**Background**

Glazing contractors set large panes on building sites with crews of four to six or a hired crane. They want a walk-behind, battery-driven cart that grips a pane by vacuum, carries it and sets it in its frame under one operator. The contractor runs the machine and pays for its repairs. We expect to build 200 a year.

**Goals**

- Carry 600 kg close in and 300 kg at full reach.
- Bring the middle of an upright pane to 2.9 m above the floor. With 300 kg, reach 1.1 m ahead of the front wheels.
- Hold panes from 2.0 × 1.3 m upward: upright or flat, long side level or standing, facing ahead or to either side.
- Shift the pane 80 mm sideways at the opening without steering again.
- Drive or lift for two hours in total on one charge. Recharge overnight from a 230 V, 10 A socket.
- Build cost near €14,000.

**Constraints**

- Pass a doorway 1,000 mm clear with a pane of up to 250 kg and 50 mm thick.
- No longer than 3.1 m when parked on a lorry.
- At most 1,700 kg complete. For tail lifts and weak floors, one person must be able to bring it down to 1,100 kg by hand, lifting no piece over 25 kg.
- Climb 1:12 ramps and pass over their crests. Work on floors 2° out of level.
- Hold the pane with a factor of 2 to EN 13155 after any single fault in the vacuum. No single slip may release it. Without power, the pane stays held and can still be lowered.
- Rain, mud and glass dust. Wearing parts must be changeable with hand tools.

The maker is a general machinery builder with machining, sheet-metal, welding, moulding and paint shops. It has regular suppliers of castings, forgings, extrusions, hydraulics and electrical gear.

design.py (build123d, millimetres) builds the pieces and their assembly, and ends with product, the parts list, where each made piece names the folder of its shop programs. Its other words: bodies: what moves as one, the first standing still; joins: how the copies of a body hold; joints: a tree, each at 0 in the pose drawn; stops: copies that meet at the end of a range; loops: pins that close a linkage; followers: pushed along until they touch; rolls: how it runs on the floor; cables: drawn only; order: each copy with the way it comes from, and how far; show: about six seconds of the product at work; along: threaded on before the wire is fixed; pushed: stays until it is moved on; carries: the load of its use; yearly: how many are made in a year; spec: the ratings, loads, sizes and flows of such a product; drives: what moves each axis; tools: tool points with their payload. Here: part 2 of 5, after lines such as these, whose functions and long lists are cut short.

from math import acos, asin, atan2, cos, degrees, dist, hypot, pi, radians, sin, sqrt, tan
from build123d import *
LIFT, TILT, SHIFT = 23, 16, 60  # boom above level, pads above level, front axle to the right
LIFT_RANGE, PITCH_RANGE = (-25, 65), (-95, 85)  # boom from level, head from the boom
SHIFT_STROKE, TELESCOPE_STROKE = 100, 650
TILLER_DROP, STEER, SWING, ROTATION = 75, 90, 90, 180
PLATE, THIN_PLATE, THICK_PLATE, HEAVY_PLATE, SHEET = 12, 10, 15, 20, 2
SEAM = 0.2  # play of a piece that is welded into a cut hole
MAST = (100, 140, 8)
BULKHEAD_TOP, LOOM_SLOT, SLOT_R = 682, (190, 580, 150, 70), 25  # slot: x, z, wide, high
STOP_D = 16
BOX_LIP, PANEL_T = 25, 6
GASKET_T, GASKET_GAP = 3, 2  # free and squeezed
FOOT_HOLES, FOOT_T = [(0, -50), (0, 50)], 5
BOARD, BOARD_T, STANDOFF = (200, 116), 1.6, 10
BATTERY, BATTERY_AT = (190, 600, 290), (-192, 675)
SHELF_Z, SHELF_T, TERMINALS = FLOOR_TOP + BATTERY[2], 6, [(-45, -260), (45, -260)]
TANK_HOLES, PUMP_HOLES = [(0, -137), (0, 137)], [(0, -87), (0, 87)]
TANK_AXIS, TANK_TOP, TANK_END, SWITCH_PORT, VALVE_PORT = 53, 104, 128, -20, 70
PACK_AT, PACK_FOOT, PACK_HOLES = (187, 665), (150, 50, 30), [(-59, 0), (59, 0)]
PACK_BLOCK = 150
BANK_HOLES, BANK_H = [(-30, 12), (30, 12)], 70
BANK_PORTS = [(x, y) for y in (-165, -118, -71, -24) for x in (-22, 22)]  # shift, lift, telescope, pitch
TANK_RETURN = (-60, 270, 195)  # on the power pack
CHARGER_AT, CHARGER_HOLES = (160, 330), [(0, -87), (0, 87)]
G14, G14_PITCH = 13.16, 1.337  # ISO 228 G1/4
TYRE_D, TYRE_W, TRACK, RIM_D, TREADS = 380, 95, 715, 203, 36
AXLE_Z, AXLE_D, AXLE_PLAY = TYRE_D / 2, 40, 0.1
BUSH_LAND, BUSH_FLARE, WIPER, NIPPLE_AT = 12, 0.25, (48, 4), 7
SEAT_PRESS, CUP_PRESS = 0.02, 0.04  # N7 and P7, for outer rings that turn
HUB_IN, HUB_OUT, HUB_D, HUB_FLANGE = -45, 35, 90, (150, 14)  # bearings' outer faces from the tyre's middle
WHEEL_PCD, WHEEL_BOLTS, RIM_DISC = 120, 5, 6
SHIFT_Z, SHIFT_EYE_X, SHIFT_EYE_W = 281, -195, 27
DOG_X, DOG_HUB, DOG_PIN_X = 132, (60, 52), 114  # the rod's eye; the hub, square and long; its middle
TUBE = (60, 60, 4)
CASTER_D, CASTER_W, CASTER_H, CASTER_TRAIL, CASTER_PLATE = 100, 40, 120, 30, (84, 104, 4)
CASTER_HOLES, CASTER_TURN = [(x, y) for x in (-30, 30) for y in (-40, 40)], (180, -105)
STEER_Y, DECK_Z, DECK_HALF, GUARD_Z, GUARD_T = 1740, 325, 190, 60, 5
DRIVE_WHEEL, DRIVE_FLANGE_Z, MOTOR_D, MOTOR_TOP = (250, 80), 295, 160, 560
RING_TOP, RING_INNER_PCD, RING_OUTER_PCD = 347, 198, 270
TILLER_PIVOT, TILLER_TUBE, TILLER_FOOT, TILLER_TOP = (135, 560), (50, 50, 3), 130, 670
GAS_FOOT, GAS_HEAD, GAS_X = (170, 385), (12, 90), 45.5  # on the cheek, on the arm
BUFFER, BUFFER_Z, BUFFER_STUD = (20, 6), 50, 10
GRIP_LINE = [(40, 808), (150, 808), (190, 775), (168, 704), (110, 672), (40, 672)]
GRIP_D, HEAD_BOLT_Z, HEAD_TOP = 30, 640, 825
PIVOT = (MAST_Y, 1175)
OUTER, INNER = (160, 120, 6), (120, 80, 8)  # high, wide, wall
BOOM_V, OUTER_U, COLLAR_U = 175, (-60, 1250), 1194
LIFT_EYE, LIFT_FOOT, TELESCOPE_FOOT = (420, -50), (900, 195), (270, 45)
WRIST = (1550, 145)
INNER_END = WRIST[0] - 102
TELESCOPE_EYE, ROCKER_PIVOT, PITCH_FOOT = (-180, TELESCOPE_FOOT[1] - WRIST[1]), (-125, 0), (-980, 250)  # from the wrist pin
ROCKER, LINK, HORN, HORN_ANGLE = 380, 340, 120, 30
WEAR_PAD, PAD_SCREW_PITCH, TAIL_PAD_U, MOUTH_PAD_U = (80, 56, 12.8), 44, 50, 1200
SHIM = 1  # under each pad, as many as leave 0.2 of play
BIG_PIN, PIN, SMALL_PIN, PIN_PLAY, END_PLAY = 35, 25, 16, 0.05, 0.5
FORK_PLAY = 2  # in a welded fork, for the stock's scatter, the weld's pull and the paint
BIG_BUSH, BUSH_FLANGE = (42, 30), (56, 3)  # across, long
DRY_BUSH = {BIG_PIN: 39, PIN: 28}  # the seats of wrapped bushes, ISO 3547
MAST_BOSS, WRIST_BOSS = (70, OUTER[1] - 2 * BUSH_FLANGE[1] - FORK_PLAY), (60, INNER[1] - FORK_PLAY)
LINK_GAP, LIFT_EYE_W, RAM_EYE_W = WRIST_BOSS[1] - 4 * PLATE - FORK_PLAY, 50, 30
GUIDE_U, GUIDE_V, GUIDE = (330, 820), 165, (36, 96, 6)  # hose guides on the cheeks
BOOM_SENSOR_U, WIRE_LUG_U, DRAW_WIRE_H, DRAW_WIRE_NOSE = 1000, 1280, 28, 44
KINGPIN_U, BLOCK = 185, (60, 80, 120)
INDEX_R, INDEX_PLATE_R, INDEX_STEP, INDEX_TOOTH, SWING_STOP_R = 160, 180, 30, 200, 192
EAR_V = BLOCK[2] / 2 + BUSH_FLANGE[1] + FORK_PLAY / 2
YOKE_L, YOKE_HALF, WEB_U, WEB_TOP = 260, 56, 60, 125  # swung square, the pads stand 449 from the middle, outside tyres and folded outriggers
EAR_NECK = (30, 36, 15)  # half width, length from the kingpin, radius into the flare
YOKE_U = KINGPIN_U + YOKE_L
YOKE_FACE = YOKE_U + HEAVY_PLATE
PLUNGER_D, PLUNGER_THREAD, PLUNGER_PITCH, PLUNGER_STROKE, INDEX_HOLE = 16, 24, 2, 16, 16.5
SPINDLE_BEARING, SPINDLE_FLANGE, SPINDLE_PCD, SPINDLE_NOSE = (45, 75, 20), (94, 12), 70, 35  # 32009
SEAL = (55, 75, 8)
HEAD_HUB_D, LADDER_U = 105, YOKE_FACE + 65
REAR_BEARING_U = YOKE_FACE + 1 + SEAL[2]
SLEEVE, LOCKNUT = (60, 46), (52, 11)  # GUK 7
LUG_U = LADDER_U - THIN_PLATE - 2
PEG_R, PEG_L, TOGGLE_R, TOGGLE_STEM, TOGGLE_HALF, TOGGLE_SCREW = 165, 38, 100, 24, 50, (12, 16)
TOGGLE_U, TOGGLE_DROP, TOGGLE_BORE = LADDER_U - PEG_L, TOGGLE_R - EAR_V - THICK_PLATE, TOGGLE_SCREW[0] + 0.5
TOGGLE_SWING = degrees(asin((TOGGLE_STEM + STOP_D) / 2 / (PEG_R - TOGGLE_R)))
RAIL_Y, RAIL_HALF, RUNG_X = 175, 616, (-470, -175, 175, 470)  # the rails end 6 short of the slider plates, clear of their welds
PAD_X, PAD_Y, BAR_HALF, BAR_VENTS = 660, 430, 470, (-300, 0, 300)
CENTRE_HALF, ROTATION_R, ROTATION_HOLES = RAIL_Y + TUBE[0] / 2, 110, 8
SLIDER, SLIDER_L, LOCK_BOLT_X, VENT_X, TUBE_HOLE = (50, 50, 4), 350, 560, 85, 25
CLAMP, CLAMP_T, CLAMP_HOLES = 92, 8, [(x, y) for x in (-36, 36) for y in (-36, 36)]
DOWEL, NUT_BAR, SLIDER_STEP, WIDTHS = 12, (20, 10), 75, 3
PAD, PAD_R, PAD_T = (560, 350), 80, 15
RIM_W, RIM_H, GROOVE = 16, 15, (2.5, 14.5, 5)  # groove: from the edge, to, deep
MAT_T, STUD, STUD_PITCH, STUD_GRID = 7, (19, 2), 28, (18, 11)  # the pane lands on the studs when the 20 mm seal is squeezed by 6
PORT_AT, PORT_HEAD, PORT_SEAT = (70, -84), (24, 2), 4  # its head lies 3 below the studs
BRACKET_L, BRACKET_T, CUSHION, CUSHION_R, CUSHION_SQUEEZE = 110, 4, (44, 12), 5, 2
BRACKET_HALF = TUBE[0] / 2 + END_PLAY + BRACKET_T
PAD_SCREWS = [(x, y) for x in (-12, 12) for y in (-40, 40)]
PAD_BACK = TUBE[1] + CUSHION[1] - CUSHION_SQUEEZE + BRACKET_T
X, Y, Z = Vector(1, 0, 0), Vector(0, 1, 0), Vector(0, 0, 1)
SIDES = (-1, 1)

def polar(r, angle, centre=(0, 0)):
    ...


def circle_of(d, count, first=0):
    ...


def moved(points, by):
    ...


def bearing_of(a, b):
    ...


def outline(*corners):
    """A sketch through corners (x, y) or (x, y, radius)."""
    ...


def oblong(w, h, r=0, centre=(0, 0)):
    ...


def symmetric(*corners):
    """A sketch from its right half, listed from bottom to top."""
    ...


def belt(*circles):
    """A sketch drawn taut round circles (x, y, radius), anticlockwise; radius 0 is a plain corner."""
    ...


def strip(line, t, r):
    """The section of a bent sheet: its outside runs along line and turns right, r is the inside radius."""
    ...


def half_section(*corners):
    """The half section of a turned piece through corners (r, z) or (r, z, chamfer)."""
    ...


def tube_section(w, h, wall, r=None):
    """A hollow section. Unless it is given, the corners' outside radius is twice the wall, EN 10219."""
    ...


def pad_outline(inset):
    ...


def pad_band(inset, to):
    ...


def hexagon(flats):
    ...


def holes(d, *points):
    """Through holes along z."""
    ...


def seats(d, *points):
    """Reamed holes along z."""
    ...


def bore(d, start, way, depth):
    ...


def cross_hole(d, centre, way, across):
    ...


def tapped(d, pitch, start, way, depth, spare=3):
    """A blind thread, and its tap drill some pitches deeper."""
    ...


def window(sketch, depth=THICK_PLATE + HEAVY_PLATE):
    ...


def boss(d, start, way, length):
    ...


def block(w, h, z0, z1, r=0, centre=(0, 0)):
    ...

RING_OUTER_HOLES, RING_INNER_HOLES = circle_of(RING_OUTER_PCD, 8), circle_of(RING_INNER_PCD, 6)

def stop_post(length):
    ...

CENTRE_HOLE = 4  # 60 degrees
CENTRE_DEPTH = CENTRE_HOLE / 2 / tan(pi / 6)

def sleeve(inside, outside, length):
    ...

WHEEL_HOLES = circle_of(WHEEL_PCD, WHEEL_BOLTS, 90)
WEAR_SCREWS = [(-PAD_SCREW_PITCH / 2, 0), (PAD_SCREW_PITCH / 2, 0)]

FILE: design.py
def make_outer_boom():
    with BuildPart() as p:
        extrude(Plane.YZ.offset(OUTER_U[0]) * tube_section(*OUTER), OUTER_U[1] - OUTER_U[0])
        for u, _ in WEAR_SCREWS:
            for way, across in ((Y, OUTER[0]), (Z, OUTER[1])):
                cross_hole(20, (TAIL_PAD_U + u, 0, 0), way, across)  # reach the tail pads' screws
                cross_hole(9, (MOUTH_PAD_U + u, 0, 0), way, across)
        for _, u in FOOT_HOLES:
            bore(5, (BOOM_SENSOR_U + u, OUTER[0] / 2, 0), -Y, OUTER[2])
    return p.part


def make_boom_cheek():
    top = BOOM_V + OUTER[0] / 2 - 20
    with BuildPart() as p:
        extrude(belt((0, 0, 110), (*LIFT_EYE, 50), (620, 112, 0), (880, 132, 20), (880, top - 20, 20), (OUTER_U[0] + 25, top - 15, 15)), THIN_PLATE)
        seats(BIG_PIN, (0, 0), LIFT_EYE)
        seats(PIN, TELESCOPE_FOOT)
        holes(20, *moved(WEAR_SCREWS, (TAIL_PAD_U, BOOM_V)))
    return p.part


def make_boom_collar():
    with BuildPart() as p:
        extrude(oblong(OUTER[0] + 30, OUTER[1] + 30, 24), PLATE)
        window(oblong(OUTER[0] + SEAM, OUTER[1] + SEAM, 2 * OUTER[2]))
    return p.part


def make_hose_guide():
    w, h, t = GUIDE
    with BuildPart() as p:
        extrude(outline((0, -h / 2), (w, -h / 2, 14), (w, h / 2, 14), (0, h / 2)), t)
        window(oblong(w - 14, h - 14, 8, (w / 2, 0)))
    return p.part


def make_inner_boom():
    with BuildPart() as p:
        extrude(Plane.YZ * tube_section(*INNER), INNER_END)
        for u, _ in WEAR_SCREWS:
            for way, across in ((Y, INNER[0]), (Z, INNER[1])):
                cross_hole(8, (TAIL_PAD_U + u, 0, 0), way, across)
        holes(DRY_BUSH[PIN] + 1, (WRIST[0] + ROCKER_PIVOT[0], WRIST[1] + ROCKER_PIVOT[1] - BOOM_V))
    return p.part


def make_inner_boom_cap():
    with BuildPart() as p:
        extrude(oblong(INNER[0] - INNER[2], INNER[1] - INNER[2], 1.5 * INNER[2]), PANEL_T)
    return p.part


WIRE_LUG_H = (OUTER[0] - INNER[0]) / 2 + DRAW_WIRE_H


def make_wire_lug():
    """The boom sensor's wire is looped through it."""
    with BuildPart() as p:
        extrude(belt((-18, 0, 0), (18, 0, 0), (0, WIRE_LUG_H, 11)), PANEL_T)
        holes(8, (0, WIRE_LUG_H))
    return p.part


TIE_U, TIE_H = PITCH_FOOT[0] - 62, 56


def make_nose_cheek():
    u, v = PITCH_FOOT
    with BuildPart() as p:
        extrude(belt((0, 0, 45), (-90, 92, 0), (-250, 180, 85), (u, v, 42), (u - 60, v + 23, 10), (u - 60, v - 23, 10), (-300, 132, 0), (-285, 117, 0), (-265, -20, 20), (*TELESCOPE_EYE, 35)), PLATE)
        seats(BIG_PIN, (0, 0), PITCH_FOOT)
        seats(DRY_BUSH[PIN], ROCKER_PIVOT)
        seats(PIN, TELESCOPE_EYE)
    return p.part


def make_cheek_tie():
    with BuildPart() as p:
        extrude(oblong(TIE_H, INNER[1]), PANEL_T)
    return p.part


WEAR_SINK = 22  # the heads lie 2 below the sliding face


def make_tail_pad():
    with BuildPart() as p:
        block(*WEAR_PAD[:2], 0, WEAR_PAD[2], 6)
        with Locations(*[(x, y, WEAR_PAD[2]) for x, y in WEAR_SCREWS]):
            CounterSinkHole(4.5, WEAR_SINK / 2, counter_sink_angle=90)
    return p.part


def make_mouth_pad():
    with BuildPart() as p:
        block(*WEAR_PAD[:2], 0, WEAR_PAD[2], 6)
        holes(9, *WEAR_SCREWS)  # for the thread inserts
    return p.part


def make_pad_shim():
    with BuildPart() as p:
        block(*WEAR_PAD[:2], 0, SHIM, 6)
        holes(8.4, *WEAR_SCREWS)
    return p.part


# ================================================================ wrist
def make_rocker():
    with BuildPart() as p:
        extrude(belt((0, 0, 32), (ROCKER, 0, 33)), PLATE)
        seats(PIN, (0, 0))
        seats(BIG_PIN, (ROCKER, 0))
    return p.part


def make_link():
    with BuildPart() as p:
        extrude(belt((0, 0, 33), (LINK, 0, 26)), PLATE)
        seats(DRY_BUSH[BIG_PIN], (0, 0))
        seats(DRY_BUSH[PIN], (LINK, 0))
    return p.part


def make_link_web():
    with BuildPart() as p:
        extrude(oblong(LINK - 140, LINK_GAP), THIN_PLATE)
    return p.part


BLOCK_U = KINGPIN_U - BLOCK[0] / 2
INDEX_V = EAR_V - FORK_PLAY - THIN_PLATE
SWING_STOP_V = INDEX_V - 2


def make_wrist_plate():
    with BuildPart() as p:
        extrude(belt((0, 0, 42), (BLOCK_U, -INDEX_V, 0), (BLOCK_U, INDEX_V, 0), (BLOCK_U - 16, INDEX_V, 0), (*polar(HORN, HORN_ANGLE), 27)), PLATE)
        holes(WRIST_BOSS[0] + SEAM, (0, 0))
        seats(PIN, polar(HORN, HORN_ANGLE))
    return p.part


def make_wrist_boss():
    return sleeve(BIG_BUSH[0], *WRIST_BOSS)


def make_swivel_block():
    with BuildPart() as p:
        block(*BLOCK[:2], -BLOCK[2] / 2, BLOCK[2] / 2)
        seats(BIG_BUSH[0], (0, 0))
    return p.part


def make_index_plate():
    """The swing stop meets a tooth at each end of its rim."""
    r, back, flank = INDEX_PLATE_R, -BLOCK[0] / 2, -STOP_D / 2
    with BuildPart() as p:
        extrude(outline((back, -INDEX_TOOTH, 5), (flank, -INDEX_TOOTH), (flank, -r), (r, -r, r), (r, r, r), (flank, r), (flank, INDEX_TOOTH), (back, INDEX_TOOTH, 5)), THIN_PLATE)
        window(oblong(BLOCK[0] + SEAM, BLOCK[1] + SEAM))
        holes(INDEX_HOLE, *[polar(INDEX_R, a) for a in range(-SWING, SWING + 1, INDEX_STEP)])
    return p.part


SPINDLE_HOLES = circle_of(SPINDLE_PCD, 4, 45)


def make_yoke_plate():
    with BuildPart() as p:
        extrude(oblong(2 * YOKE_HALF, 2 * EAR_V), HEAVY_PLATE)
        seats(SPINDLE_BEARING[0] + PIN_PLAY, (0, 0))
        holes(10, *SPINDLE_HOLES)
    return p.part


def make_upper_ear():
    """Its neck clears the links when the head is swung square and pitched right up."""
    face, tip, (half, neck, r) = YOKE_FACE - KINGPIN_U, LUG_U - KINGPIN_U, EAR_NECK
    edge = [(tip, 30), (face, YOKE_HALF), (WEB_U, YOKE_HALF), (neck, half, r), (-half, half, half)]
    with BuildPart() as p:
        extrude(outline(*edge, *[(x, -y, *radius) for x, y, *radius in edge[::-1]]), THICK_PLATE)
        seats(BIG_PIN, (0, 0))
        holes(PLUNGER_THREAD, (INDEX_R, 0))
        holes(STOP_D + SEAM, (SWING_STOP_R, 0))
    return p.part


def make_swing_stop():
    return stop_post(EAR_V + THICK_PLATE - SWING_STOP_V)


def make_lower_ear():
    tip = TOGGLE_U + TOGGLE_SCREW[1] - KINGPIN_U
    with BuildPart() as p:
        extrude(belt((0, 0, 40), (WEB_U, -YOKE_HALF, 0), (tip, -YOKE_HALF, 0), (tip, YOKE_HALF, 0), (WEB_U, YOKE_HALF, 0)), THICK_PLATE)
        seats(BIG_PIN, (0, 0))
    return p.part


def make_yoke_web():
    """Its arm stiffens the upper ear, which bears the head's weight; the index plate passes through its slot."""
    top, end, under = EAR_V + THICK_PLATE, YOKE_L + HEAVY_PLATE, INDEX_V - 4
    with BuildPart() as p:
        extrude(outline((WEB_U, -top), (end, -top), (end, top), (INDEX_TOOTH + 20, WEB_TOP, 30), (WEB_U, top + 10, 5), (WEB_U, EAR_V), (INDEX_TOOTH, EAR_V, 4), (INDEX_TOOTH, under, 4),
                        (INDEX_TOOTH - 20, under, 10), (WEB_U, -EAR_V, 5)), PANEL_T)
    return p.part


def make_toggle_lug():
    with BuildPart() as p:
        extrude(outline((-20, -20, 20), (20, -20, 20), (20, TOGGLE_DROP), (-20, TOGGLE_DROP)), THICK_PLATE)
        holes(10, (0, 0))
    return p.part


def make_stop_toggle():
    r, stem, swing = 5, TOGGLE_STEM / 2, radians(TOGGLE_SWING)
    shoulder = r + (TOGGLE_DROP - r - (TOGGLE_HALF - r) * sin(swing)) / cos(swing)
    with BuildPart() as p:
        extrude(symmetric((stem, TOGGLE_R - PEG_R - stem, 10), (stem, -36, 10), (TOGGLE_HALF, -12, r), (TOGGLE_HALF, shoulder, r), (22, shoulder), (10, 16, 10)), THICK_PLATE)
        holes(TOGGLE_BORE, (0, 0))
    return p.part


def make_stop_peg():
    return stop_post(PEG_L)


def make_plunger_lug():
    foot = EAR_V + THICK_PLATE - ROTATION_R
    with BuildPart() as p:
        extrude(outline((-26, foot), (26, foot), (26, 26, 26), (-26, 26, 26)), THICK_PLATE)
        holes(PLUNGER_THREAD, (0, 0))
    return p.part


SPINDLE_END = LADDER_U + SLEEVE[1] + LOCKNUT[1] + 3 - YOKE_U
SPINDLE_THREAD = 18  # M35 x 1.5


def make_spindle():
    (flange, thick), r, nose = SPINDLE_FLANGE, SPINDLE_BEARING[0] / 2, SPINDLE_NOSE / 2
    step, relief = LADDER_U - YOKE_U - 2, SPINDLE_END - SPINDLE_THREAD
    with BuildPart() as p:
        revolve(half_section((0, -thick), (flange / 2, -thick, 1), (flange / 2, 0), (r, 0), (r, step, 1), (nose, step), (nose, relief - 4), (nose - 1.2, relief - 4),
                             (nose - 1.2, relief), (nose, relief), (nose, SPINDLE_END, 1.2), (CENTRE_HOLE / 2, SPINDLE_END), (0, SPINDLE_END - CENTRE_DEPTH)), Axis.Z)
        holes(11, *SPINDLE_HOLES)
    return p.part


def make_seal_ring():
    return sleeve(SPINDLE_BEARING[0] + 0.1, SEAL[0], REAR_BEARING_U - YOKE_FACE)


def make_cone_spacer():
    """Its length sets the preload of the two bearings."""
    return sleeve(SPINDLE_BEARING[0] + 0.3, 54, LADDER_U - REAR_BEARING_U - 2 * SPINDLE_BEARING[2])


def make_spindle_sleeve():
    r, inside = SLEEVE[0] / 2, SPINDLE_NOSE / 2 + 0.1
    with BuildPart() as p:
        revolve(half_section((inside, 0, 0.5), (r - 2, 0), (r - 2, 1), (41, 1), (41, 4, 1), (r, 4), (r, SLEEVE[1], 2), (inside, SLEEVE[1], 0.5)), Axis.Z)
    return p.part


def make_head_hub():
    """Its front lies flush with the centre plate, on z = 0."""
    seat, wide, r = (SPINDLE_BEARING[1] - CUP_PRESS) / 2, SPINDLE_BEARING[2], HEAD_HUB_D / 2
    back, rib = YOKE_FACE + 1 - LADDER_U, REAR_BEARING_U + SPINDLE_BEARING[2] - LADDER_U
    with BuildPart() as p:
        revolve(half_section((seat, back, 1), (r, back, 1), (r, 0, 0.5), (seat, 0, 1), (seat, -wide), (seat - 4, -wide), (seat - 4, rib), (seat, rib)), Axis.Z)
    return p.part


# ================================================================ suction frame
def make_centre_plate():
    with BuildPart() as p:
        extrude(oblong(2 * CENTRE_HALF, 2 * CENTRE_HALF, 10), THIN_PLATE)
        holes(HEAD_HUB_D + SEAM, (0, 0))
        holes(INDEX_HOLE, *circle_of(2 * ROTATION_R, ROTATION_HOLES))
        holes(STOP_D + SEAM, (0, PEG_R))
    return p.part


def make_rail():
    with BuildPart() as p:
        extrude(Plane.YZ * tube_section(*TUBE), RAIL_HALF, both=True)
        for s in SIDES:
            cross_hole(9, (s * LOCK_BOLT_X, 0, 0), Y, TUBE[0])
            bore(9, (s * VENT_X, -TUBE[0] / 2, 0), Y, TUBE[2])
    return p.part


def make_rung():
    with BuildPart() as p:
        extrude(Plane.XZ * tube_section(*TUBE), RAIL_Y - TUBE[0] / 2, both=True)
        cross_hole(TUBE_HOLE, (0, 0, 0), X, TUBE[0])  # the vacuum tubes pass here
    return p.part


def make_pad_stub():
    with BuildPart() as p:
        extrude(Plane.XZ.offset(-CENTRE_HALF) * tube_section(*TUBE), CENTRE_HALF - BAR_HALF)
        cross_hole(13, (0, PAD_Y, 0), X, TUBE[0])
    return p.part


def make_end_bar():
    with BuildPart() as p:
        extrude(Plane.XZ * tube_section(*TUBE), BAR_HALF, both=True)
        for s in SIDES:
            cross_hole(13, (0, s * PAD_Y, 0), X, TUBE[0])
        for y in BAR_VENTS:
            bore(9, (-TUBE[0] / 2, y, 0), X, TUBE[2])
        for s in SIDES:
            bore(DOWEL + 0.5, (-TUBE[0] / 2, s * RAIL_Y, 0), X, TUBE[2])  # for the sliders' dowels
    return p.part


CLAMP_X = PAD_X - TUBE[0] / 2 - CLAMP_T


SLIDER_HOLES = [(LOCK_BOLT_X - SLIDER_STEP * k, 0) for k in range(WIDTHS)]


def make_slider():
    with BuildPart() as p:
        extrude(Plane.YZ.offset(CLAMP_X - SLIDER_L) * tube_section(*SLIDER), SLIDER_L)
        for x, _ in SLIDER_HOLES:
            cross_hole(9, (x, 0, 0), Y, SLIDER[0])
    return p.part


def make_nut_bar():
    """Welded into a slider at both ends; the lock bolt screws into it."""
    with BuildPart() as p:
        block(SLIDER_L, NUT_BAR[0], 0, NUT_BAR[1], 0, (CLAMP_X - SLIDER_L / 2, 0))
        holes(8, *SLIDER_HOLES)
    return p.part


def make_clamp_plate():
    with BuildPart() as p:
        extrude(oblong(CLAMP, CLAMP, 6), CLAMP_T)
        holes(9, *CLAMP_HOLES)
    return p.part


def make_slider_plate():
    with BuildPart() as p:
        extrude(oblong(CLAMP, CLAMP, 6), CLAMP_T)
        holes(9, *CLAMP_HOLES)
        seats(DOWEL, (0, 0))
    return p.part


BRACKET_BOLT = TUBE[1] / 2 - PAD_BACK


def make_pad_bracket():
    """Its back lies on the pad plate, at z = 0."""
    half, end = BRACKET_HALF, BRACKET_BOLT - 22
    with BuildPart() as p:
        extrude(Plane.XZ * strip([(-half, end), (-half, 0), (half, 0), (half, end)], BRACKET_T, BRACKET_T), BRACKET_L / 2, both=True)
        holes(6.6, *PAD_SCREWS)
        cross_hole(13, (0, 0, BRACKET_BOLT), X, 2 * half)
    return p.part


def make_pad_cushion():
    with BuildPart() as p:
        extrude(oblong(CUSHION[0], CUSHION[0], CUSHION_R), CUSHION[1])
    return p.part


PAD_THREAD, PAD_SPARE = 10, 2


def make_pad_plate():
    with BuildPart() as p:
        extrude(pad_outline(0), PAD_T)
        extrude(Pos(0, 0, PAD_T) * pad_band(*GROOVE[:2]), -GROOVE[2], mode=Mode.SUBTRACT)
        holes(G14, PORT_AT)
        for x, y in PAD_SCREWS:
            tapped(6, 1, (x, y, 0), Z, PAD_THREAD, PAD_SPARE)
    return p.part


def make_pad_mat():
    columns, rows = STUD_GRID
    grid = [((i - (columns - 1) / 2) * STUD_PITCH, (j - (rows - 1) / 2) * STUD_PITCH) for i in range(columns) for j in range(rows)]
    inside = pad_outline(RIM_W + 2 + STUD[0] / 2)
    with BuildPart() as p:
        extrude(pad_outline(RIM_W + 0.5), MAT_T)
        with Locations(*[(x, y, MAT_T) for x, y in grid if inside.is_inside((x, y, 0)) and (x, y) != PORT_AT]):
            Cone(STUD[0] / 2, STUD[0] / 2 - 1, STUD[1], align=(Align.CENTER, Align.CENTER, Align.MIN))
        holes(13.5, PORT_AT)
        bore(PORT_HEAD[0] + 1, (*PORT_AT, PORT_SEAT), Z, MAT_T)
    return p.part


def make_rim_seal():
    with BuildPart() as p:
        extrude(pad_band(0, RIM_W), RIM_H)
        fillet(p.edges().group_by(Axis.Z)[-1], 6)
        extrude(pad_band(*GROOVE[:2]), -GROOVE[2])
    return p.part


PORT_L, PORT_THREAD, PORT_SOCKET = PAD_T + PORT_SEAT + 10, PAD_T + 11, 8


def make_suction_port():
    (head, high), r = PORT_HEAD, G14 / 2
    with BuildPart() as p:
        revolve(half_section((4, -PORT_L), (r, -PORT_L, 1), (r, 0), (head / 2, 0), (head / 2, high, 0.5), (4, high)), Axis.Z)
        extrude(Pos(0, 0, high) * hexagon(PORT_SOCKET), -PORT_SOCKET, mode=Mode.SUBTRACT)  # for a key
    return p.part


# ================================================================ standard parts
SOCKET_HEAD = {3: 5.5, 5: 8.5, 6: 10, 8: 13, 10: 16, 12: 18}
HEX_HEAD = {6: (10, 4), 8: (13, 5.3), 10: (16, 6.4), 12: (18, 7.5)}
BUTTON_HEAD = {5: (9.5, 2.75), 6: (10.5, 3.3), 8: (14, 4.4)}
NUTS = {8: (13, 6.8, 9.2), 10: (16, 8.4, 11.4), 12: (18, 10.8, 14.4), 20: (30, 18, 24)}
WASHERS = {6: (6.4, 12, 1.6), 20: (21, 37, 3)}

STANDARD = {
    "Large keeper screw": "ISO4017 M12x25", "Keeper screw": "ISO4017 M8x20", "Small keeper screw": "ISO4017 M6x16",
    "Wheel bolt": "ISO4017 M12x20", "Dog pin": "ISO2338 12x60",
    "Caster screw": "ISO4762 M8x25", "Caster nut": "ISO7040 M8",
    "Deck screw": "ISO10642 M10x40", "Ring screw": "ISO4762 M10x80", "Tiller head screw": "ISO4762 M8x65",
    "Guard screw": "ISO4017 M8x20", "Hatch nut": "CLINCH M5",
    "Ballast rod": "ROD M20x330", "Ballast washer": "ISO7089 M20", "Ballast nut": "ISO7040 M20",
    "Battery rod": "ROD M10x325", "Battery nut": "ISO7040 M10", "Shelf screw": "ISO4762 M5x10",
    "Pack screw": "ISO4017 M10x55", "Valve bank screw": "ISO4762 M8x80", "Charger screw": "ISO4762 M6x16", "Earth screw": "ISO4762 M6x12",
    "Hood screw": "ISO7380 M6x12", "Hood washer": "NYLON M6", "Cover screw": "ISO7380 M8x12",
    "Box screw": "ISO4762 M8x16", "Panel screw": "ISO4762 M5x10", "Door screw": "ISO7380 M5x10", "Door nut": "CLINCH M5", "Board screw": "ISO4762 M3x6",
    "Tail pad screw": "ISO10642 M8x20", "Mouth pad screw": "ISO4017 M8x16", "Pad insert": "INSERT M8x10", "Spindle screw": "ISO4762 M10x30", "Boom sensor screw": "ISO4762 M5x10",
    "Slider dowel": "ISO2338 12x24", "Clamp bolt": "ISO4017 M8x90", "Clamp nut": "ISO7040 M8", "Lock bolt": "ISO4017 M8x20",
    "Pad screw": "ISO4762 M6x12", "Pad bolt": "ISO4017 M12x90", "Pad nut": "ISO7040 M12",
}


def make_standard(name):
    """A screw, nut, washer, rod or dowel, by its entry in STANDARD."""
    norm, size = STANDARD[name].split()
    d, length = [*map(int, size.lstrip("M").split("x")), 0][:2]
    with BuildPart() as p:
        if length:
            boss(d + (norm == "INSERT"), (0, 0, 0), Z if norm == "ISO2338" else -Z, length)
        if norm == "ISO4762":
            boss(SOCKET_HEAD[d], (0, 0, 0), Z, d)
        elif norm == "ISO4017":
            extrude(hexagon(HEX_HEAD[d][0]), HEX_HEAD[d][1])
        elif norm == "ISO7380":
            across, high = BUTTON_HEAD[d]
            revolve(half_section((0, 0), (across / 2, 0), (across / 2, 0.15 * high), (0.4 * across, 0.6 * high), (0.2 * across, high), (0, high)), Axis.Z)
        elif norm == "ISO10642":
            revolve(half_section((0, 0), (0, -0.62 * d), (d / 2, -0.62 * d), (1.12 * d, 0)), Axis.Z)
        elif norm == "ISO7040":
            flats, high, top = NUTS[d]
            extrude(hexagon(flats), high)
            boss(0.9 * flats, (0, 0, 0), Z, top)
            holes(d, (0, 0))
        elif norm in ("ISO7089", "NYLON"):
            inside, outside, thick = WASHERS[d]
            boss(outside, (0, 0, 0), Z, thick)
            holes(inside, (0, 0))
        elif norm == "INSERT":
            holes(d, (0, 0))
        elif norm == "CLINCH":
            revolve(half_section((d / 2, -0.9), (3.2, -0.9), (3.2, 0), (4.35, 0), (4.35, 2), (d / 2, 2)), Axis.Z)
        if norm in ("ISO4762", "ISO7380", "ISO10642"):
            top = p.part.bounding_box().max.Z
            extrude(Pos(0, 0, top) * hexagon(0.6 * d), -0.35 * d, mode=Mode.SUBTRACT)
    return p.part


def make_bearing_ring(size, outer):
    """The rings meet along the line of the balls or rollers, which aren't drawn."""
    inside, outside, wide = size
    r, rim = (inside + outside) / 4 + (0.03 if outer else -0.03), (outside if outer else inside) / 2
    race = [(r + 2.5, 0), (r - 2.5, wide)] if size == SPINDLE_BEARING else [(r, 0), (r, wide / 2 - 3), (r + 3, wide / 2), (r, wide / 2 + 3), (r, wide)]
    with BuildPart() as p:
        revolve(half_section(*race, (rim, wide, 0.5), (rim, 0, 0.5)), Axis.Z)
    return p.part


def make_dry_bush(d):
    return sleeve(d, DRY_BUSH[d], PLATE)


def make_lip_seal():
    with BuildPart() as p:
        revolve(half_section((SEAL[0] / 2, 0), (SEAL[1] / 2, 0), (SEAL[1] / 2, SEAL[2]), (SEAL[1] / 2 - 3, SEAL[2]), (SEAL[1] / 2 - 3, 3), (SEAL[0] / 2, 3)), Axis.Z)
    return p.part


def make_locknut():
    with BuildPart() as p:
        revolve(half_section((SPINDLE_NOSE / 2, 0), (LOCKNUT[0] / 2, 0), (LOCKNUT[0] / 2, LOCKNUT[1], 2), (SPINDLE_NOSE / 2, LOCKNUT[1])), Axis.Z)
        with PolarLocations(LOCKNUT[0] / 2, 4, 45):
            Box(4, 5, 3 * LOCKNUT[1], mode=Mode.SUBTRACT)
    return p.part


def make_grease_nipple():
    with BuildPart() as p:
        extrude(hexagon(9), 4)
        revolve(half_section((0, -5.5), (4, -5.5), (4, 0), (2.2, 4), (2.2, 7), (3.25, 8), (3.25, 10), (2, 11.5), (0, 11.5)), Axis.Z)
    return p.part


def make_angled_nipple():
    """Its cone points along y."""
    with BuildPart() as p:
        boss(8, (0, 0, 0), -Z, 5.5)
        extrude(hexagon(9), 12.5)
        boss(4.4, (0, 0, 8), Y, 9)
        boss(6.5, (0, 9, 8), Y, 4)
    return p.part


SHOULDER_SCREWS = {10: (8, 1.25, 13, 16, 7), 12: (10, 1.5, 16, 18, 9)}  # ISO 7379: thread, pitch, its length; head across, high


def make_shoulder_screw(d, shoulder):
    (screw, _, length, head, high), r = SHOULDER_SCREWS[d], d / 2 - 0.02
    with BuildPart() as p:
        revolve(half_section((0, -length), (screw / 2, -length), (screw / 2, 0), (r, 0), (r, shoulder), (head / 2, shoulder), (head / 2, shoulder + high, 0.7), (0, shoulder + high)), Axis.Z)
    return p.part


def make_thumb_screw():
    with BuildPart() as p:
        revolve(half_section((0, -10), (2.5, -10), (2.5, 0), (10, 0, 0.4), (10, 4, 0.4), (0, 4)), Axis.Z)
    return p.part


def make_eye_bolt():
    with BuildPart() as p:
        revolve(half_section((0, -27), (8, -27), (8, 0), (17.5, 0), (17.5, 6), (10, 13), (0, 13)), Axis.Z)
        with Locations(Pos(0, 0, 32) * Rot(0, 90, 0)):
            Torus(24.5, 7)
    return p.part


def make_wiper():
    lip, r = (AXLE_D - AXLE_PLAY) / 2, WIPER[0] / 2
    with BuildPart() as p:
        revolve(half_section((lip + 1.5, 0), (r, 0), (r, WIPER[1]), (lip + 2, WIPER[1]), (lip, WIPER[1] + 3), (lip, WIPER[1] + 2)), Axis.Z)
    return p.part


def make_buffer():
    with BuildPart() as p:
        revolve(half_section((0, -BUFFER_STUD), (3, -BUFFER_STUD), (3, 0), (BUFFER[0] / 2, 0), (BUFFER[0] / 2, BUFFER[1], 1), (0, BUFFER[1])), Axis.Z)
    return p.part


def make_gasket(size, opening, middle, screws):
    """Its sticky side lies on z = 0."""
    with BuildPart() as p:
        block(*size, -GASKET_T, 0, 8, (0, middle))
        window(oblong(*opening, 10, (0, middle)))
        holes(5.5, *screws)
    return p.part


def make_cable_tie(d, w, h):
    """Drawn tight round a bundle, w by h, of tubes or hoses that run along z."""
    with BuildPart() as p:
        block(w + 2.6, h + 2.6, -2.4, 2.4, d / 2 + 1)
        block(6, 7, -3.5, 3.5, 1, (w / 2 + 3, 0))
        window(oblong(w, h, d / 2 - 0.1))
    return p.part


def make_standoff():
    with BuildPart() as p:
        extrude(hexagon(5.5), STANDOFF)
        boss(3, (0, 0, 0), -Z, 5)
        bore(3, (0, 0, STANDOFF), -Z, 7)
    return p.part


LOCK_WASHER_T, LUG_T, LUG_END = 0.7, 0.8, (22, 0, 2.7)


def make_lock_washer():
    with BuildPart() as p:
        extrude(outline(*[polar(5.5 - 1.2 * (k % 2), 15 * k) for k in range(24)]), LOCK_WASHER_T)
        holes(6.4, (0, 0))
    return p.part


def make_ring_lug():
    with BuildPart() as p:
        extrude(belt((0, 0, 6), (14, -2, 0), (14, 2, 0)), LUG_T)
        boss(5, LUG_END, -X, 12)
        holes(6.4, (0, 0))
    return p.part


def make_tube_plug(size):
    w, h, wall = size
    with BuildPart() as p:
        block(w, h, 0, 4, 2 * wall)
        extrude(oblong(w - 2 * wall, h - 2 * wall, wall), -14)
        extrude(oblong(w - 2 * wall - 6, h - 2 * wall - 6, 2), -14, mode=Mode.SUBTRACT)
    return p.part


def make_grommet(d, wall):
    r = d / 2
    with BuildPart() as p:
        revolve(half_section((r - 4, -3), (r + 3, -3, 1), (r + 3, 0), (r, 0), (r, wall), (r + 1.5, wall), (r - 1, wall + 3), (r - 4, wall + 3)), Axis.Z)
    return p.part


def make_edge_trim():
    """A length of U profile, laid round a slot of the bulkhead."""
    w, h = LOOM_SLOT[2:]
    with BuildPart() as p:
        block(w + 12, h + 12, -1.5, PLATE + 1.5, SLOT_R + 6)
        extrude(Face(oblong(w + 14, h + 14, SLOT_R + 7).outer_wire(), [oblong(w, h, SLOT_R).outer_wire()]), PLATE, mode=Mode.SUBTRACT)
        window(oblong(w - 3, h - 3, SLOT_R - 1.5))
    return p.part


def make_snap_bushing():
    """Its flange stands on z = 0."""
    r = TUBE_HOLE / 2
    with BuildPart() as p:
        revolve(half_section((r - 2, 2, 0.8), (r - 2, -7), (r - 0.5, -7), (r + 0.5, -TUBE[2]), (r, -TUBE[2]), (r, 0), (r + 2, 0), (r + 2, 2, 0.8)), Axis.Z)
    return p.part


def make_plunger_body():
    """It screws in from behind; its nose ends on z = 0."""
    with BuildPart() as p:
        boss(PLUNGER_THREAD, (0, 0, 0), -Z, THICK_PLATE)
        extrude(Pos(0, 0, -THICK_PLATE) * hexagon(27), -34)
        bore(PLUNGER_D + 0.05, (0, 0, 0), -Z, 18 + PLUNGER_STROKE)
        holes(8.1, (0, 0))
    return p.part


def make_plunger_pin():
    back = -THICK_PLATE - 34
    with BuildPart() as p:
        revolve(half_section((0, PLUNGER_STROKE), (PLUNGER_D / 2, PLUNGER_STROKE, 1), (PLUNGER_D / 2, -18), (4, -18), (4, back), (10, back), (10, back - 12), (17, back - 16), (17, back - 24, 3), (0, back - 24)), Axis.Z)
    return p.part


# ================================================================ bought wheels
def make_tyre():
    r, half = TYRE_D / 2, TYRE_W / 2
    wave = [(3, -5), (12, 2), (21, -1), (29, -6), (38, 1), (half + 2, 1)]
    groove = outline(*[(a, c - 2.5) for a, c in wave], *[(a, c + 2.5) for a, c in wave[::-1]])
    with BuildPart() as p:
        revolve(Plane.XZ * outline((RIM_D / 2, 10 - half), (RIM_D / 2 + 15, 10 - half), (r - 50, -half, 60), (r, 4 - half, 14), (r, half - 4, 14), (r - 50, half, 60), (RIM_D / 2 + 15, half - 10), (RIM_D / 2, half - 10)), Axis.Z)
        extrude([Rot(0, 0, 360 * (k + s / 8) / TREADS) * (Plane((r - 7, 0, 0), Z * s, X) * groove) for k in range(TREADS) for s in SIDES], 10, mode=Mode.SUBTRACT)
    return p.part


def make_rim():
    r, half, disc = RIM_D / 2, TYRE_W / 2 - 10, HUB_FLANGE[1]
    with BuildPart() as p:
        revolve(half_section((HUB_D / 2 + 0.1, disc), (r - 5, disc), (r - 5, -half - 4), (r + 12, -half - 4), (r + 12, -half), (r, -half), (r, half), (r + 12, half),
                             (r + 12, half + 4), (r - 5, half + 4), (r - 5, disc + RIM_DISC), (HUB_D / 2 + 0.1, disc + RIM_DISC)), Axis.Z)
        holes(13, *WHEEL_HOLES)
    return p.part


def make_caster_plate():
    with BuildPart() as p:
        block(*CASTER_PLATE[:2], CASTER_H - CASTER_PLATE[2], CASTER_H, 10)
        revolve(half_section((0, 116), (0, 106), (14, 106), (14, 108), (8, 108), (8, 112), (32, 112), (32, 116)), Axis.Z)
        holes(9, *CASTER_HOLES)
    return p.part

def make_caster_fork():
    axle, gap, leg = (CASTER_TRAIL, CASTER_D / 2), CASTER_W / 2 + 3, 6
    with BuildPart() as p:
        revolve(half_section((8.1, 108.1), (30, 108.1), (30, 103), (34, 103), (34, 111.9), (8.1, 111.9)), Axis.Z)
        for y in (-gap, gap + leg):
            extrude(Plane.XZ.offset(-y) * belt((*axle, 13), (34, 106, 0), (-28, 106, 0), (-28, 96, 0)), leg)
        boss(12, (axle[0], -gap - leg, axle[1]), Y, 2 * (gap + leg))
        for s in SIDES:
            extrude(Plane((axle[0], s * (gap + leg), axle[1]), X, Y * s) * hexagon(18), 7)
    return p.part


def make_caster_core():
    hub, web = CASTER_W / 2 + 2.5, CASTER_W / 2 - 2
    with BuildPart() as p:
        revolve(half_section((6.05, -hub), (14, -hub), (16, -web), (38, -web), (38, web), (16, web), (14, hub), (6.05, hub)), Axis.Z)
    return p.part


def make_caster_tread():
    with BuildPart() as p:
        revolve(Plane.XZ * outline((38, -CASTER_W / 2), (CASTER_D / 2, -CASTER_W / 2, 9), (CASTER_D / 2, CASTER_W / 2, 9), (38, CASTER_W / 2)), Axis.Z)
    return p.part


MOTOR_GLANDS = [(x, -70, MOTOR_TOP + 15) for x in (-27, -9, 9, 27)]  # three phases, and the lead of brake and Hall sensors


def make_drive_unit():
    r, half = DRIVE_WHEEL[0] / 2, DRIVE_WHEEL[1] / 2
    with BuildPart() as p:
        extrude(Plane.YZ.offset(-half - 4) * belt((0, r, 72), (62, DRIVE_FLANGE_Z - 30, 10), (-62, DRIVE_FLANGE_Z - 30, 10)), -62)  # bevel gear case
        boss(110, (-half - 66, 0, r), -X, 14)
        revolve(half_section((0, DRIVE_FLANGE_Z - 36), (84, DRIVE_FLANGE_Z - 36), (90, DRIVE_FLANGE_Z - 20), (113, DRIVE_FLANGE_Z - 20), (113, DRIVE_FLANGE_Z), (84.9, DRIVE_FLANGE_Z),
                             (84.9, DRIVE_FLANGE_Z + 10, 1), (MOTOR_D / 2, DRIVE_FLANGE_Z + 10), (MOTOR_D / 2, MOTOR_TOP, 4), (52, MOTOR_TOP), (52, MOTOR_TOP + 50, 5), (0, MOTOR_TOP + 50)), Axis.Z)  # spur stage, motor, brake
        block(112, 116, MOTOR_TOP, MOTOR_TOP + 30, 20)  # terminal cover
        for gland in MOTOR_GLANDS:
            boss(16, gland, Y, 12)
        bore(40.05, (-half - 4, 0, r), -X, 40)
        bore(52, (-half - 34, 0, r), -X, 10.2)
        for x, y in RING_INNER_HOLES:
            bore(10, (x, y, DRIVE_FLANGE_Z), -Z, 18)
    return p.part


def make_drive_wheel():
    r, half = DRIVE_WHEEL[0] / 2, DRIVE_WHEEL[1] / 2
    with BuildPart() as p:
        revolve(Plane.XZ * outline((0, -half - 44), (25, -half - 44), (25, -half - 34.1), (20, -half - 34.1), (20, -half), (r, -half, 10), (r, half, 10), (90, half), (85, half - 20), (0, half - 20)), Axis.Z)
        for x, y in circle_of(100, 5):
            extrude(Pos(x, y, half - 20) * hexagon(19), 10)
    return p.part


def make_slewing_inner():
    with BuildPart() as p:
        revolve(half_section((85, DRIVE_FLANGE_Z), (114, DRIVE_FLANGE_Z), (114, 305), (120, 311), (114, 317), (114, RING_TOP), (85, RING_TOP)), Axis.Z)
        holes(11, *RING_INNER_HOLES)
    return p.part


def make_slewing_outer():
    with BuildPart() as p:
        revolve(half_section((114.1, 297), (150, 297), (150, DECK_Z), (114.1, DECK_Z), (114.1, 317), (120.1, 311), (114.1, 305)), Axis.Z)
        holes(10, *RING_OUTER_HOLES)
    return p.part


def make_tiller_head():
    w = TILLER_TUBE[0]
    with BuildPart() as p:
        extrude(Plane.XZ * symmetric((32, HEAD_BOLT_Z - 25), (36, TILLER_TOP, 20), (56, 740, 30), (56, HEAD_TOP, 16)), 36, both=True)
        for s in SIDES:
            path = Edge.make_spline([(s * x, 0, z) for x, z in GRIP_LINE], [X * s, X * -s])
            sweep(Face(Wire.make_circle(GRIP_D / 2, Plane(path @ 0, z_dir=X))), path)
        extrude(Pos(0, 0, TILLER_TOP) * oblong(w + 0.2, w + 0.2, 6), -80, mode=Mode.SUBTRACT)
        bore(8, (0, 0, HEAD_BOLT_Z), -X, 50)
        bore(9, (0, 0, HEAD_BOLT_Z), X, 50)
        bore(15, (31, 0, HEAD_BOLT_Z), X, 20)
    return p.part


def make_tiller_pod():
    with BuildPart() as p:
        extrude(Plane.XZ.offset(36) * symmetric((70, 674, 20), (165, 706, 14), (110, 732, 30)), 12)
        fillet(p.edges().group_by(Axis.Y)[0], 4)
    return p.part


TILLER_SWITCH_L = 36


def make_proximity_switch(nose, tail):
    """Its nut stands on z = 0, and its face looks down."""
    with BuildPart() as p:
        boss(12, (0, 0, -nose), Z, nose + tail)
        extrude(hexagon(17), 4)
    return p.part


def make_belly_switch():
    with BuildPart() as p:
        extrude(Plane.YZ * outline((-30, HEAD_TOP), (30, HEAD_TOP), (24, HEAD_TOP + 20, 12), (-24, HEAD_TOP + 20, 12)), 38, both=True)
    return p.part


# ================================================================ bought cylinders: x from the foot pin to the rod's eye
SIDE_VIEW = Location(Plane((0, *PIVOT), -Y, -X))
BOOM = SIDE_VIEW * Rot(0, 0, LIFT)
NOSE = BOOM * Pos(*WRIST)
HEAD = NOSE * Rot(0, 0, TILT - LIFT)
LIFT_BASE = (PIVOT[0] - LIFT_FOOT[0], LIFT_FOOT[1] - PIVOT[1])


def lift_eye(angle):
    return polar(hypot(*LIFT_EYE), angle + bearing_of((0, 0), LIFT_EYE))


def rocker_tip(pitch):
    horn = polar(HORN, pitch + HORN_ANGLE)
    span = dist(ROCKER_PIVOT, horn)
    return polar(ROCKER, bearing_of(ROCKER_PIVOT, horn) + degrees(acos((ROCKER**2 + span**2 - LINK**2) / (2 * ROCKER * span))), ROCKER_PIVOT)


def gas_head(drop):
    return polar(hypot(*GAS_HEAD), bearing_of((0, 0), GAS_HEAD) - drop, TILLER_PIVOT)


TELESCOPE_SHUT = WRIST[0] + TELESCOPE_EYE[0] - TELESCOPE_FOOT[0]
# bore, rod, outside, pin, foot's width, eye's width, side of the holding valve, its place; lengths: shut, as it stands, open; barrel's end
RAMS = {
    "Lift": dict(bore=70, rod=40, outside=80, pin=BIG_PIN, foot=MAST[0] - FORK_PLAY, eye=LIFT_EYE_W, side=-1, valve=305, end=730,
                 lengths=[dist(LIFT_BASE, lift_eye(a)) for a in (LIFT_RANGE[0], LIFT, LIFT_RANGE[1])]),
    "Telescope": dict(bore=50, rod=32, outside=60, pin=PIN, foot=RAM_EYE_W, eye=INNER[1] - FORK_PLAY, side=-1, valve=370, end=830,
                      lengths=[TELESCOPE_SHUT, TELESCOPE_SHUT, TELESCOPE_SHUT + TELESCOPE_STROKE]),
    "Pitch": dict(bore=63, rod=32, outside=73, pin=BIG_PIN, foot=INNER[1] - FORK_PLAY, eye=LINK_GAP - FORK_PLAY, side=1, valve=160, end=635,
                  lengths=[dist(PITCH_FOOT, rocker_tip(a)) for a in (PITCH_RANGE[1], TILT - LIFT, PITCH_RANGE[0])]),
}
GLAND, PISTON, VALVE_NIPPLES = 45, 40, (-16, 16)
ROD_PORT, PORT_PAD, BANJO_L = 55, 6, 70  # from the barrel's end; over the barrel; to the end of the ferrule
LIFT_PORTS = [(u, RAMS["Lift"]["outside"] / 2 + 30, 0) for u in (585, 637, 675)]  # above the hood: hand lowering valve, sensors of the piston side and the rod side
LIFT_BLOCK, LIFT_DRAIN = (565, 695), (543, RAMS["Lift"]["outside"] / 2 + 21, 0)  # from, to; the lowering valve's outlet


def rod_port(name):
    ram = RAMS[name]
    return ram["end"] - ROD_PORT, ram["side"] * (ram["outside"] / 2 + PORT_PAD), 0


def eye_neck(ram):
    return ram["lengths"][0] - ram["end"] - 2 if ram["lengths"][0] - ram["end"] < 100 else 60


def make_ram_barrel(name):
    ram = RAMS[name]
    r, pin, end, side = ram["outside"] / 2, ram["pin"], ram["end"], ram["side"]
    stroke = ram["lengths"][2] - ram["lengths"][0]
    with BuildPart() as p:
        boss(2 * pin, (0, 0, -ram["foot"] / 2), Z, ram["foot"])
        block(1.4 * pin, 1.4 * pin, -14, 14, 0, (0.8 * pin, 0))
        boss(2 * r, (1.3 * pin, 0, 0), X, end - 1.3 * pin)
        block(64, 38, -20, 20, 3, (ram["valve"], side * (r + 13)))  # holding valve
        for x in VALVE_NIPPLES:
            boss(17, (ram["valve"] + x, side * (r + 16), -20), -Z, 22)
        boss(26, rod_port(name), Y * -side, PORT_PAD + 4)  # rod side port, and its line
        boss(14, (ram["valve"], side * (r + 16), 0), X, end - ROD_PORT - BANJO_L - ram["valve"])
        bore(G14, rod_port(name), Y * -side, FITTING)
        if name == "Lift":  # a pipe brings the piston side's oil to this block, ahead of the holding valve
            block(LIFT_BLOCK[1] - LIFT_BLOCK[0], 36, -20, 20, 3, (sum(LIFT_BLOCK) / 2, r + 12))
            boss(12, (1.3 * pin, r + 4, 0), X, LIFT_PORTS[0][0] - 1.3 * pin)
            boss(15, LIFT_DRAIN, X, LIFT_BLOCK[0] - LIFT_DRAIN[0] + 3)
            for port in LIFT_PORTS:
                bore(G14, port, -Y, 12)
        bore(ram["bore"], (end - GLAND, 0, 0), -X, stroke + PISTON)
        bore(ram["rod"] + 0.1, (end, 0, 0), -X, GLAND)
        cross_hole(pin, (0, 0, 0), Z, ram["foot"])
    return p.part


def make_banjo():
    """Its ferrule points along -x."""
    with BuildPart() as p:
        boss(G14, (0, 0, 0), -Z, FITTING - 1)
        boss(26, (0, 0, 0), Z, 20)
        extrude(Pos(0, 0, 20) * hexagon(19), 6)
        boss(10, (0, 0, 10), -X, BANJO_L)
        boss(18, (-BANJO_L, 0, 10), X, 42)
    return p.part


def make_lowering_valve():
    with BuildPart() as p:
        boss(G14, (0, 0, 0), -Z, FITTING)
        extrude(hexagon(19), 14)
        revolve(half_section((0, 14), (5, 14), (5, 28), (18, 28, 2), (18, 42, 3), (0, 42)), Axis.Z)
    return p.part


def make_pressure_sensor():
    with BuildPart() as p:
        boss(G14, (0, 0, 0), -Z, FITTING)
        extrude(hexagon(24), 20)
        boss(22, (0, 0, 20), Z, 28)
    return p.part


def make_ram_rod(name):
    """x = 0 is the middle of its eye."""
    ram = RAMS[name]
    piston = ram["end"] - GLAND - ram["lengths"][2]
    with BuildPart() as p:
        boss(ram["rod"], (piston, 0, 0), X, -piston - eye_neck(ram))
        boss(ram["bore"] - 0.1, (piston, 0, 0), -X, PISTON)
    return p.part


def make_ram_eye(name):
    ram = RAMS[name]
    pin, neck = ram["pin"], eye_neck(ram)
    with BuildPart() as p:
        boss(2 * pin, (0, 0, -ram["eye"] / 2), Z, ram["eye"])
        boss(min(ram["rod"] + 4, ram["eye"] - 1), (0, 0, 0), -X, neck)
        cross_hole(pin, (0, 0, 0), Z, ram["eye"])
    return p.part


SHIFT_BARREL, SHIFT_PORTS, SHIFT_GLAND, SHIFT_PISTON = (38, 195), (58, 175), 24, 22


def make_shift_barrel():
    with BuildPart() as p:
        boss(36, (0, -SHIFT_EYE_W / 2, 0), Y, SHIFT_EYE_W)
        boss(SHIFT_EYE_W - 1, (0, 0, 0), X, SHIFT_BARREL[0])
        boss(50, (SHIFT_BARREL[0], 0, 0), X, SHIFT_BARREL[1] - SHIFT_BARREL[0])
        for x in SHIFT_PORTS:
            boss(17, (x, 22, 0), Y, 25)
        bore(40, (SHIFT_BARREL[1] - SHIFT_GLAND, 0, 0), -X, SHIFT_STROKE + SHIFT_PISTON)
        bore(22.1, (SHIFT_BARREL[1], 0, 0), -X, SHIFT_GLAND)
        cross_hole(SMALL_PIN, (0, 0, 0), Y, SHIFT_EYE_W)
    return p.part


def make_shift_rod():
    """x = 0 is the middle of its eye."""
    piston = SHIFT_EYE_X + SHIFT_BARREL[1] - SHIFT_GLAND - DOG_X
    with BuildPart() as p:
        boss(22, (0, 0, 0), -X, -piston)
        boss(39.9, (piston, 0, 0), -X, SHIFT_PISTON)
        boss(36, (0, -SHIFT_EYE_W / 2, 0), Y, SHIFT_EYE_W)
        cross_hole(SMALL_PIN, (0, 0, 0), Y, SHIFT_EYE_W)
    return p.part


GAS_OPEN, GAS_SHUT, GAS_END = dist(GAS_FOOT, gas_head(0)), dist(GAS_FOOT, gas_head(TILLER_DROP)), 135


def make_gas_barrel():
    with BuildPart() as p:
        boss(18, (0, 0, -9), Z, 18)
        boss(10, (0, 0, 0), X, 15)
        boss(18, (15, 0, 0), X, GAS_END - 15)
        bore(15, (GAS_END - 15, 0, 0), -X, GAS_OPEN - GAS_SHUT + 10)
        bore(8.1, (GAS_END, 0, 0), -X, 15)
        holes(10, (0, 0))
    return p.part


def make_gas_rod():
    piston = GAS_END - 15 - GAS_OPEN
    with BuildPart() as p:
        boss(18, (0, 0, -9), Z, 18)
        boss(8, (0, 0, 0), -X, -piston)
        boss(14.9, (piston, 0, 0), -X, 10)
        holes(10, (0, 0))
    return p.part


# ================================================================ bought power, vacuum and control units
PACK_STUDS = [(x, -225, PACK_BLOCK / 2 + 25) for x in (-30, 30)]  # plus and minus


def make_power_pack():
    """Valve block on z = 0, with the motor before it and the tank behind it."""
    axis = PACK_BLOCK / 2
    with BuildPart() as p:
        block(PACK_BLOCK, PACK_FOOT[1], 0, PACK_BLOCK)
        boss(125, (0, -25, axis), -Y, 200)
        extrude(Plane.XZ.offset(-25) * oblong(200, 200, 20, (0, axis)), -300)
        boss(45, (40, 270, axis + 100), Z, 30)  # filler and breather
        boss(15, TANK_RETURN, -Z, 22)
        for stud in PACK_STUDS:
            boss(12, stud, -Y, 14)
        for x, y in PACK_HOLES:
            bore(10, (x, y, 0), Z, 15)
        for x, y in BANK_HOLES:
            bore(8, (x, y, PACK_BLOCK), -Z, 14)
    return p.part


def make_valve_bank():
    with BuildPart() as p:
        block(90, 215, 0, BANK_H, 0, (0, -82.5))
        for x, y in BANK_PORTS:
            boss(17, (x, y, BANK_H), Z, 20)
            boss(38, (x, y, BANK_H / 2), X * (x / abs(x)), 72)  # solenoid
        boss(24, (0, -190, BANK_H / 2), -Y, 18)  # the coils' socket
        holes(9, *BANK_HOLES)
    return p.part


def make_battery():
    with BuildPart() as p:
        block(*BATTERY[:2], 0, BATTERY[2], 8)
        for x, y in TERMINALS:
            boss(22, (x, y, BATTERY[2]), Z, 10)
            boss(8, (x, y, BATTERY[2]), Z, 22)
    return p.part


def make_charger():
    with BuildPart() as p:
        block(150, 190, 0, FOOT_T, 6)
        block(150, 160, FOOT_T, 75, 6)
        for k in range(9):
            block(130, 4, 75, 90, 0, (0, -68 + 17 * k))
        holes(6.6, *CHARGER_HOLES)
    return p.part


def make_vacuum_pump():
    with BuildPart() as p:
        block(70, 190, 0, FOOT_T, 8)
        block(70, 52, FOOT_T, 105, 8, (0, -44))
        boss(62, (0, -18, 40), Y, 92)
        boss(14, (0, -70, TANK_AXIS), -Y, 6)  # inlet
        holes(5.5, *PUMP_HOLES)
    return p.part


def make_vacuum_tank():
    with BuildPart() as p:
        revolve(outline((0, -120), (44, -120, 25), (44, 120, 25), (0, 120)).moved(Pos(0, 0, TANK_AXIS)), Axis((0, 0, TANK_AXIS), Y))
        block(50, 290, 0, FOOT_T, 8)
        block(30, 170, FOOT_T, 14)
        for y in (SWITCH_PORT, VALVE_PORT):
            boss(24, (0, y, TANK_TOP), -Z, 14)
            bore(G14, (0, y, TANK_TOP), -Z, 12)
        boss(24, (0, TANK_END, TANK_AXIS), -Y, 12)
        bore(G14, (0, TANK_END, TANK_AXIS), -Y, 12)
        holes(5.5, *TANK_HOLES)
    return p.part


FITTING, VALVE_OUTLET, VALVE_VENT, FILTER_L, CHECK_L = 9, (0, 20, 17), (0, -20, 17), 62, 38
MANIFOLD, SENSOR_PORT, GAUGE_PORT = (30, 60), (0, 18, 15), (0, 62, 38)  # square and long


def make_check_valve():
    with BuildPart() as p:
        boss(G14, (0, 0, 0), -Z, FITTING)
        extrude(hexagon(19), 26)
        boss(14, (0, 0, 0), Z, CHECK_L)
    return p.part


def make_vacuum_switch():
    with BuildPart() as p:
        boss(G14, (0, 0, 0), -Z, FITTING)
        extrude(hexagon(17), 8)
        block(30, 30, 8, 44, 3)
    return p.part


def make_release_valve():
    with BuildPart() as p:
        boss(G14, (0, 0, 0), -Z, FITTING)
        block(30, 40, 0, 34, 2)
        block(28, 32, 34, 68, 6)
        bore(G14, VALVE_OUTLET, -Y, 12)
        bore(G14, VALVE_VENT, Y, 12)
    return p.part


def make_silencer():
    with BuildPart() as p:
        boss(G14, (0, 0, 0), -Z, FITTING)
        extrude(hexagon(16), 5)
        revolve(half_section((0, 5), (7, 5), (5, 24), (0, 24)), Axis.Z)
    return p.part


def make_manifold():
    """On the pads' side of the release valve, along y: the pad switch and the gauge's elbow stand on it."""
    w, length = MANIFOLD
    with BuildPart() as p:
        block(w, length, -w / 2, w / 2, 0, (0, length / 2))
        boss(G14, (0, 0, 0), -Y, FITTING)
        boss(13, (0, 46, w / 2), Z, GAUGE_PORT[2] + 7 - w / 2)
        boss(12, GAUGE_PORT, -Y, 16)
        bore(G14, SENSOR_PORT, -Z, 10)
        bore(G14, (0, length, 0), -Y, 12)
    return p.part


def make_vacuum_filter():
    with BuildPart() as p:
        revolve(half_section((0, -FITTING), (G14 / 2, -FITTING), (G14 / 2, 0), (15, 0, 2), (15, 50, 2), (7, 50), (7, FILTER_L), (0, FILTER_L)), Axis.Z)
    return p.part


COCK_AXIS, COCK_END = -22, -72
COCK_STEM = (9, -42, COCK_AXIS)


def make_pad_cock():
    """It screws onto the suction port; the tube is pushed in from -y."""
    with BuildPart() as p:
        extrude(hexagon(19), -14)
        boss(16, (0, 0, -14), -Z, 16)
        boss(14, (0, 0, COCK_AXIS), -Y, -COCK_END)
        extrude(Plane.XZ.offset(22) * oblong(18, 18, 3, (0, COCK_AXIS)), 36)
        bore(G14, (0, 0, 0), -Z, 12)
        bore(8, (0, 0, 0), -Z, 4 - COCK_AXIS)
        bore(8.1, (0, 0, COCK_AXIS), -Y, -COCK_END)
        bore(6.1, COCK_STEM, -X, 4.1)
    return p.part


def make_cock_handle():
    with BuildPart() as p:
        boss(12, COCK_STEM, X, 6)
        boss(6, COCK_STEM, -X, 4)
        extrude(Plane.YZ.offset(13) * oblong(28, 9, 4, COCK_STEM[1:]), 9)
    return p.part
